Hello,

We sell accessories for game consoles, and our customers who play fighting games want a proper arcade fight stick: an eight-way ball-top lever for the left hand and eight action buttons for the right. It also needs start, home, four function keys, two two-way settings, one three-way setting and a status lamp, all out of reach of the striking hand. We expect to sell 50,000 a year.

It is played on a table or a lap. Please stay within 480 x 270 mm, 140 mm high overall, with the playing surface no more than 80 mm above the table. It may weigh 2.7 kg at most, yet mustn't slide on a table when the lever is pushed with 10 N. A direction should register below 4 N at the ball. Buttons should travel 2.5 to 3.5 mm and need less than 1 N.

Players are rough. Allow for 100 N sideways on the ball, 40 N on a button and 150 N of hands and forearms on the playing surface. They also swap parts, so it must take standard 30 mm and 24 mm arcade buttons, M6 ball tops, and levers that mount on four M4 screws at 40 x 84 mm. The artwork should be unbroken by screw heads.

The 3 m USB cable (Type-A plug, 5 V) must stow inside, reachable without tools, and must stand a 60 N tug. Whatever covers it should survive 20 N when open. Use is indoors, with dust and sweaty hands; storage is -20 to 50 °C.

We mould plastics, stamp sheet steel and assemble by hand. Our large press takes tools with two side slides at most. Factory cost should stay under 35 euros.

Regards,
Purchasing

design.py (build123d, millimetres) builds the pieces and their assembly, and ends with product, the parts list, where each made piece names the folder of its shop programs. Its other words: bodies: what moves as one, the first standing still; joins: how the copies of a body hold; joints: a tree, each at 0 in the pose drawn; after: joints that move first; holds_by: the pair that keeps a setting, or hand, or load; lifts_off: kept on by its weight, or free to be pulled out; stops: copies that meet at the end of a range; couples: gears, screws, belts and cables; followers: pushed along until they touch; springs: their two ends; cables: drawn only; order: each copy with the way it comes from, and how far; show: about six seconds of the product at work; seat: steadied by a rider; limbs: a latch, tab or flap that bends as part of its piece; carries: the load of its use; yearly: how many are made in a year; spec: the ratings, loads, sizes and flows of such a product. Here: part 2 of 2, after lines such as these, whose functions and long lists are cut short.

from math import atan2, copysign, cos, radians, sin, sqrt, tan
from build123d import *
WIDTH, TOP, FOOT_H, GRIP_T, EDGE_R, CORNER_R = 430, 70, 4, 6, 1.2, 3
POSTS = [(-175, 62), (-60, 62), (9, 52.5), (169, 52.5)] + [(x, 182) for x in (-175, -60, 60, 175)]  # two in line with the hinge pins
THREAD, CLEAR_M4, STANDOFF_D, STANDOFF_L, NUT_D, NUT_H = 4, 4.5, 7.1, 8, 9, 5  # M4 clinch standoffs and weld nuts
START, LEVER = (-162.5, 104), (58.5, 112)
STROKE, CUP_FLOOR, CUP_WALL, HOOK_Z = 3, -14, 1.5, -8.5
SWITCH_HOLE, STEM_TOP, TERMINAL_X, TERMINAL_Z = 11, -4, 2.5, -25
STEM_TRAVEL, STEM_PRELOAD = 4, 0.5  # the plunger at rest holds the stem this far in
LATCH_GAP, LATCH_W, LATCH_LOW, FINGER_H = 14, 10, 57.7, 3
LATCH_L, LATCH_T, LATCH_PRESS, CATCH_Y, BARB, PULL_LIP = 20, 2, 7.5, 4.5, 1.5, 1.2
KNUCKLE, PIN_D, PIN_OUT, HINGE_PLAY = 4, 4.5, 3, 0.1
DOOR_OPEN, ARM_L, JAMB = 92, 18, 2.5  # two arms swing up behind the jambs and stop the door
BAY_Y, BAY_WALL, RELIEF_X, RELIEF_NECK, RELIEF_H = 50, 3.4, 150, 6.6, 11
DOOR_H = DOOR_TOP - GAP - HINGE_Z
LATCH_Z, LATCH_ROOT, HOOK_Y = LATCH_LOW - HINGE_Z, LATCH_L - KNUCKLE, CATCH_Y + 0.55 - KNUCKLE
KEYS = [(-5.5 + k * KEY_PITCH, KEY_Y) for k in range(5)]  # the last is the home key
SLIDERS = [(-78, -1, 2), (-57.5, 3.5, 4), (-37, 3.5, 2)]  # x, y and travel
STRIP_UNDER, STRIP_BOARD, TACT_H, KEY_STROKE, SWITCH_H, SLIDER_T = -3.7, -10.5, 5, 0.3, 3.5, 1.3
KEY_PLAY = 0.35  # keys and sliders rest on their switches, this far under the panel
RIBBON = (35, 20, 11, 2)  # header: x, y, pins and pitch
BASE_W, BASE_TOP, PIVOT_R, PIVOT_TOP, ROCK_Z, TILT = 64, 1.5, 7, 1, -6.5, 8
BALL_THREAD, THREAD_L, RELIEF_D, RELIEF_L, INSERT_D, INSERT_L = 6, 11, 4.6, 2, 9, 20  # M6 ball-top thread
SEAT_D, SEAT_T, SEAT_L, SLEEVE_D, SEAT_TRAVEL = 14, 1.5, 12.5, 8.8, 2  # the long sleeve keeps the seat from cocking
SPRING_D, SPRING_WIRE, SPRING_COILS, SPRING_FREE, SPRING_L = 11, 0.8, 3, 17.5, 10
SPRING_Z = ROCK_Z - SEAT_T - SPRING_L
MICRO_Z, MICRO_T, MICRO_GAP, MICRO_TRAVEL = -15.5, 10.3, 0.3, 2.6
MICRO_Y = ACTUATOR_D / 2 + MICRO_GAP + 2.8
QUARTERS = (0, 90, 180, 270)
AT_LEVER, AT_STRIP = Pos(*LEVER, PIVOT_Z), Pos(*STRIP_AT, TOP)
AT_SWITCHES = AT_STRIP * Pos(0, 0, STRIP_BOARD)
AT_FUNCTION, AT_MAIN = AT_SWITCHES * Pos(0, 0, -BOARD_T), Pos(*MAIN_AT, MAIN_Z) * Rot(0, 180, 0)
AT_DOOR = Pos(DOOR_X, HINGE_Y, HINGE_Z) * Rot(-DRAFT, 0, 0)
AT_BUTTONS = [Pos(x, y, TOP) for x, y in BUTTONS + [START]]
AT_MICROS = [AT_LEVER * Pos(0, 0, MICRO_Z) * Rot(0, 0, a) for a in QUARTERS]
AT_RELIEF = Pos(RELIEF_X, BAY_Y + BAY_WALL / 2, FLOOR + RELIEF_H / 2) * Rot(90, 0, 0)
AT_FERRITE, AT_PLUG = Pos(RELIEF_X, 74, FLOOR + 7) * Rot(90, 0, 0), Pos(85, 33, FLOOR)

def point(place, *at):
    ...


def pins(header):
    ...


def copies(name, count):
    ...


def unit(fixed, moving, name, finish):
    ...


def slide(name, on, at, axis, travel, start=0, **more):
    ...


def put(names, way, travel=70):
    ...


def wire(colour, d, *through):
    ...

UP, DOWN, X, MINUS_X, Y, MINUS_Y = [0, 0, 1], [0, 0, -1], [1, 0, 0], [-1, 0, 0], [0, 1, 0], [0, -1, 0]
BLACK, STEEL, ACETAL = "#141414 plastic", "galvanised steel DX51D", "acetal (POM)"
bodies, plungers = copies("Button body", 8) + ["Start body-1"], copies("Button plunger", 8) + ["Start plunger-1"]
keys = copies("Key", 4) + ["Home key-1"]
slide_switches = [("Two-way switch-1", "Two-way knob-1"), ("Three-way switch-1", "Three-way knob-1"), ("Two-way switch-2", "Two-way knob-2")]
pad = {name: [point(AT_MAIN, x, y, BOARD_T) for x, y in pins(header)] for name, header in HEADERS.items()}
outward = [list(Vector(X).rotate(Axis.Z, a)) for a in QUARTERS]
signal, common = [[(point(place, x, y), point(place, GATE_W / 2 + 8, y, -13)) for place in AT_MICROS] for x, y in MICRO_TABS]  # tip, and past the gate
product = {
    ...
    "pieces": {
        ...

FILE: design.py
        **unit("Microswitch", "Microswitch pin", "V-type microswitch, pin plunger, sprung, 1 N, trips at 1.2 of 2.6 mm, 0.1 A 30 V", "red plastic"),
        **unit("Tact switch", "Tact stem", "tact switch 6 x 6 x 5 SMD, sprung, 1.6 N", BLACK),
        **unit("Two-way switch", "Two-way knob", "slide switch SPDT SMD with detent and frame tabs, 2 mm travel", BLACK),
        **unit("Three-way switch", "Three-way knob", "slide switch SP3T SMD with detent and frame tabs, 4 mm travel", BLACK),

        "Ball insert": {"bought": "knurled brass moulding insert M6, blind, 9 x 20", "material": "brass C360", "finish": "brass",
                        "threads": [{"male": False, "d": BALL_THREAD, "pitch": 1, "from": [0, 0, 0], "to": [0, 0, INSERT_L - 4]}]},
        # Relief, plug and ferrite are parts of one bought cable, which holds the last two
        "Strain relief": {"bought": "moulded strain relief of the 3 m USB cable", "material": "PVC", "finish": BLACK},
        "USB plug": {"bought": "USB Type-A plug of the 3 m USB cable", "material": "PVC", "finish": BLACK},
        "Ferrite": {"bought": "ferrite sleeve 14 x 24, moulded onto the USB cable", "finish": "dark grey plastic", "grams": 16},
        "E-clip": {"bought": "DIN6799 4"}, "Foot": {"bought": "FOOT 25x4"},
        "Weld nut": {"bought": "round projection weld nut M4, 9 x 5, unplated", "material": "cold-heading steel C10C", "finish": "steel",
                     "threads": [{"male": False, "d": THREAD, "pitch": 0.7, "from": [0, 0, 0], "to": [0, 0, NUT_H]}]},
        "Standoff": {"bought": "STANDOFF M4x8"}, "Bottom screw": {"bought": "TAPPING 3.5x9.5"},
        **{name: {"bought": "ISO7045 M4x8"} for name in ("Panel screw", "Lever screw")},  # with a locking patch on the thread
        **{name: {"bought": "TAPPING 2.9x9.5"} for name in ("Base screw", "Gate screw", "Function screw", "Main screw")},
    },
    "bodies": {
        "frame": ["Case-1"], "door": ["Door-1"], "seat": ["Spring seat-1"], "washer": ["Dust washer-1"],
        # Pivot, actuator and cover are slip fits on the shaft, and count as one body with it
        "lever": ["Shaft-1", "Pivot-1", "Actuator-1", "E-clip-1", "Shaft cover-1", "Ball-1", "Ball insert-1"],
        **{f"contact {k}": [f"Microswitch pin-{k}"] for k in range(1, 5)},
        **{f"button {k}": [name] for k, name in enumerate(plungers, 1)},
        **{f"stem {k}": [f"Button stem-{k}"] for k in range(1, 10)},
        **{f"key {k}": [name] for k, name in enumerate(keys, 1)},
        **{f"tact {k}": [f"Tact stem-{k}"] for k in range(1, 6)},
        **{f"slider {k}": [f"Slider-{k}", pair[1]] for k, pair in enumerate(slide_switches, 1)},
    },
    "joins": [
        ["Lever bracket-1", "Control plate-1", "weld"],  # spot welds
        *[[name, "Lever bracket-1", "weld"] for name in copies("Weld nut", 4)],  # projection welds
        *[[name, "Control plate-1", "press"] for name in copies("Standoff", 6)],  # clinched flush under the film
        ["Film-1", "Control plate-1", "glue"], ["Ball-1", "Ball insert-1", "overmould"],
        *[[name, "Bottom plate-1", "glue"] for name in copies("Foot", 4)],
        *[[name, "Control plate-1", "snap"] for name in bodies],
        *[[*pair, "snap"] for pair in zip(plungers, bodies)],
        *[[f"Button switch-{k}", name, "snap"] for k, name in enumerate(bodies, 1)],
        *[[name, "Function board-1", "solder"] for name in copies("Tact switch", 5) + [pair[0] for pair in slide_switches]],
    ],
    "joints": [
        # Each way to the side of the square gate; its corners allow 11 degrees, and the shaft spins freely
        {"name": "lever", "type": "ball", "on": "frame", "moves": "lever", "at": point(AT_LEVER), "axis": UP, "range": [-TILT, TILT]},
        slide("seat", "lever", point(AT_LEVER, 0, 0, ROCK_Z), DOWN, SEAT_TRAVEL),
        # Only its weight keeps the washer down on the film, but it can't pass the ball
        {"name": "washer", "type": "ball", "on": "lever", "moves": "washer", "at": [*LEVER, TOP], "axis": UP, "range": [-TILT, TILT], "lifts_off": True},
        *[slide(f"contact {k}", "frame", point(place, 0, MICRO_Y), list(Vector(Y).rotate(Axis.Z, a)), MICRO_TRAVEL)
          for k, (place, a) in enumerate(zip(AT_MICROS, QUARTERS), 1)],
        *[slide(f"button {k}", "frame", point(place), DOWN, STROKE) for k, place in enumerate(AT_BUTTONS, 1)],
        *[slide(f"stem {k}", "frame", point(place, 0, 0, STEM_TOP), DOWN, STEM_TRAVEL - STEM_PRELOAD, -STEM_PRELOAD) for k, place in enumerate(AT_BUTTONS, 1)],
        *[slide(f"key {k}", "frame", point(AT_STRIP, x, y, STRIP_UNDER), DOWN, KEY_STROKE, -KEY_PLAY) for k, (x, y) in enumerate(KEYS, 1)],
        *[slide(f"tact {k}", "frame", point(AT_SWITCHES, x, y, TACT_H), DOWN, KEY_STROKE) for k, (x, y) in enumerate(KEYS, 1)],
        *[slide(f"slider {k}", "frame", point(AT_STRIP, x, y, STRIP_UNDER), MINUS_X, travel, holds_by=list(pair))
          for k, ((x, y, travel), pair) in enumerate(zip(SLIDERS, slide_switches), 1)],
        {"name": "door", "type": "hinge", "on": "frame", "moves": "door", "at": point(AT_DOOR), "axis": X, "range": [0, DOOR_OPEN],
         "after": {"latch": LATCH_PRESS}, "holds_by": ["Door-1", "Case-1"]},
    ],
    "limbs": [{"name": "latch", "of": "Door-1", "at": point(AT_DOOR, 0, LATCH_ROOT - 0.5, LATCH_Z + 1.9), "axis": X, "range": [0, LATCH_PRESS],
               "box": [[-LATCH_W / 2 - 1, -KNUCKLE - 1, LATCH_Z + 0.7], [LATCH_W / 2 + 1, LATCH_ROOT - 0.5, DOOR_H + 3]]}],

    "stops": [
        *[{"joint": f"lever.{way}", "at": at, "between": ["Actuator-1", "Gate-1"]} for way in ("tilt", "lean") for at in (-TILT, TILT)],
        *[{"joint": f"button {k}", "at": at, "between": list(pair)} for k, pair in enumerate(zip(plungers, bodies), 1) for at in (0, STROKE)],
        *[{"joint": f"key {k}", "at": -KEY_PLAY, "between": [name, "Function panel-1"]} for k, name in enumerate(keys, 1)],
        *[{"joint": f"tact {k}", "at": KEY_STROKE, "between": [f"Tact stem-{k}", f"Tact switch-{k}"]} for k in range(1, 6)],
        *[{"joint": f"slider {k}", "at": at, "between": [f"Slider-{k}", "Function panel-1"]} for k, (_, _, travel) in enumerate(SLIDERS, 1) for at in (0, travel)],
        *[{"joint": "door", "at": at, "between": ["Door-1", "Case-1"]} for at in (0, DOOR_OPEN)],
    ],
    "couples": [{"follows": f"washer.{way}", "drive": f"lever.{way}", "ratio": -1, "between": ["Dust washer-1", "Film-1"]} for way in ("tilt", "lean")],
    "followers": [
        {"joint": "seat", "between": ["Spring seat-1", "Lever base-1"], "toward": -1},
        *[{"joint": f"contact {k}", "between": [f"Microswitch pin-{k}", "Actuator-1"], "toward": -1} for k in range(1, 5)],
        *[{"joint": f"stem {k}", "between": [f"Button stem-{k}", name], "toward": -1} for k, name in enumerate(plungers, 1)],
        *[{"joint": f"tact {k}", "between": [f"Tact stem-{k}", name], "toward": -1} for k, name in enumerate(keys, 1)],
    ],
    "springs": [{"copy": "Spring-1", "from": ["lever", point(AT_LEVER, 0, 0, SPRING_Z)], "to": ["seat", point(AT_LEVER, 0, 0, SPRING_Z + SPRING_L)]}],
    "cables": [  # push-on terminals, header plugs and cable ties are left out
        # Two wires from each button, in a loom along the front
        *[wire(("red", "black")[n % 2], 1.2, (point(AT_BUTTONS[b], (-1) ** n * TERMINAL_X, 0, TERMINAL_Z), DOWN),
               ([25, 152 + n, 30], X), ([95, 152 + n, 30], X), (end, UP))
          for n, (b, end) in enumerate(zip([b for b in (0, 1, 2, 3, 8, 4, 5, 6, 7) for _ in "ab"], pad["rear row"] + pad["front row"]))],
        # Lever harness: a wire from each switch, and a common that loops from switch to switch
        *[wire(colour, 1.2, (signal[k][0], outward[k]), (signal[k][1], DOWN), ([110, 128 + 2 * k, 16], X), (pad["lever"][k], UP))
          for k, colour in enumerate(("green", "yellow", "orange", "red"))],
        *[wire("black", 1.2, (common[k][0], outward[k]), (common[k][1], DOWN), (common[k + 1][1], UP), (common[k + 1][0], outward[k - 1])) for k in range(3)],
        wire("black", 1.2, (common[0][0], X), ([104, 143, 38], X), (pad["lever"][4], UP)),
        # Ribbon from the function board
        *[wire("grey", 1, (point(AT_FUNCTION, x, y), DOWN), ([-20, 60 + k, 14], X), ([95, 70 + k, 14], X), (end, UP))
          for k, ((x, y), end) in enumerate(zip(pins(RIBBON), pad["ribbon"]))],
        wire("black", 4, (point(AT_PLUG, 12, 0, 4), X), ([130, 18, 14], X), ([152, 16, 32], UP), ([90, 16, 49], MINUS_X), ([26, 18, 36], DOWN),
             ([90, 22, 20], X), ([158, 27, 36], UP), ([90, 30, 52], MINUS_X), ([20, 36, 32], DOWN), ([90, 45, 14], X), ([134, 26, 11], X), (point(AT_RELIEF, 0, 0, 16), Y)),
        wire("black", 4, (point(AT_RELIEF, 0, 0, -3.5), Y), (point(AT_FERRITE, 0, 0, 12), Y)),
        wire("black", 4, (point(AT_FERRITE, 0, 0, -12), Y), ([RELIEF_X, 96, 30], UP)),
        *[wire(colour, 1, ([RELIEF_X, 96, 30], UP), (end, UP)) for colour, end in zip(("red", "white", "green", "black", "grey"), pad["usb"])],
    ],
    "order": [
        put("Case-1", UP),
        {"group": "bracket", "steps": [put("Lever bracket-1", UP), put(copies("Weld nut", 4), UP)]},
        {"group": "panel", "steps": [put("Control plate-1", UP), put(copies("Standoff", 6), UP), put("@bracket", DOWN), put("Film-1", UP)]},
        put("@panel", UP), put(copies("Panel screw", 6), DOWN),
        put(bodies, UP), *[put([f"Button switch-{k}", f"Button stem-{k}"], UP) for k in range(1, 10)], put(plungers, UP),
        {"group": "stick", "steps": [  # socket, stem and the face of the spring seat get silicone grease
            put("Lever base-1", UP), put("Mounting plate-1", UP), put(copies("Base screw", 4), UP), put("Pivot-1", UP), put("Shaft-1", UP),
            put("Spring seat-1", DOWN), put("Spring-1", DOWN), put("Actuator-1", DOWN), put("E-clip-1", MINUS_X),
            *[put([f"Microswitch-{k}", f"Microswitch pin-{k}"], DOWN) for k in range(1, 5)], put("Gate-1", DOWN), put(copies("Gate screw", 4), DOWN)]},
        put("@stick", DOWN, 110), put(copies("Lever screw", 4), DOWN),
        # Sliders and switches are both set to their right-hand ends before the board goes onto its dowels
        put("Function panel-1", DOWN), put(keys + copies("Slider", 3) + ["Lamp lens-1"], DOWN),
        {"group": "function board", "steps": [
            put("Function board-1", UP), *[put([f"Tact switch-{k}", f"Tact stem-{k}"], UP) for k in range(1, 6)],
            *[put(list(pair), UP) for pair in slide_switches]]},
        put("@function board", DOWN), put(copies("Function screw", 6), DOWN),
        put("Main board-1", DOWN), put(copies("Main screw", 4), DOWN), put(["Strain relief-1", "Ferrite-1", "USB plug-1"], DOWN),
        put("Shaft cover-1", UP), put("Dust washer-1", UP),
        {"group": "ball", "steps": [put("Ball insert-1", UP), put("Ball-1", UP)]}, put("@ball", UP),
        put("Door-1", DOWN), put("Bottom plate-1", DOWN), put(copies("Bottom screw", len(POSTS)), DOWN), put(copies("Foot", 4), DOWN),
    ],
    "show": [
        {"move": {"latch": LATCH_PRESS}, "seconds": 0.3}, {"move": {"door": DOOR_OPEN}, "seconds": 1.2},
        {"move": {"door": 0}, "seconds": 1}, {"move": {"latch": 0}, "seconds": 0.2},
        {"light": True, "move": {"slider 2": 4, "key 5": KEY_STROKE}, "seconds": 0.4},
        {"move": {"key 5": 0, "button 9": STROKE}, "seconds": 0.3},
        {"move": {"button 9": 0, "lever.lean": TILT}, "seconds": 0.35},
        {"move": {"lever.tilt": 1 - TILT, "lever.lean": TILT - 1}, "seconds": 0.3},
        {"move": {"lever.tilt": -TILT, "lever.lean": 0, "button 1": STROKE, "button 2": STROKE}, "seconds": 0.35},
        {"move": {"lever.tilt": TILT, "button 1": 0, "button 2": 0, "button 3": STROKE, "button 4": STROKE}, "seconds": 0.5},
        {"move": {"lever.tilt": 0, "lever.lean": -TILT, "button 3": 0, "button 4": 0, **{f"button {k}": STROKE for k in range(5, 9)}}, "seconds": 0.5},
        {"move": {"lever.lean": 0, "slider 2": 0, **{f"button {k}": 0 for k in range(5, 9)}}, "seconds": 0.5},
    ],
    "carries": [{"on": ["Control plate-1"], "newtons": 150}],  # both hands and forearms
    "spec": {"size": [WIDTH, None, 126], "grams": 2200, "volts": 5, "watts": 0.25,
             "loads": [{"on": "Ball-1", "newtons": 100, "way": X}, {"joint": "button 1", "newtons": 40}, {"joint": "door", "newtons": 20},
                       {"on": "Strain relief-1", "newtons": 60, "way": MINUS_Y}]},
}
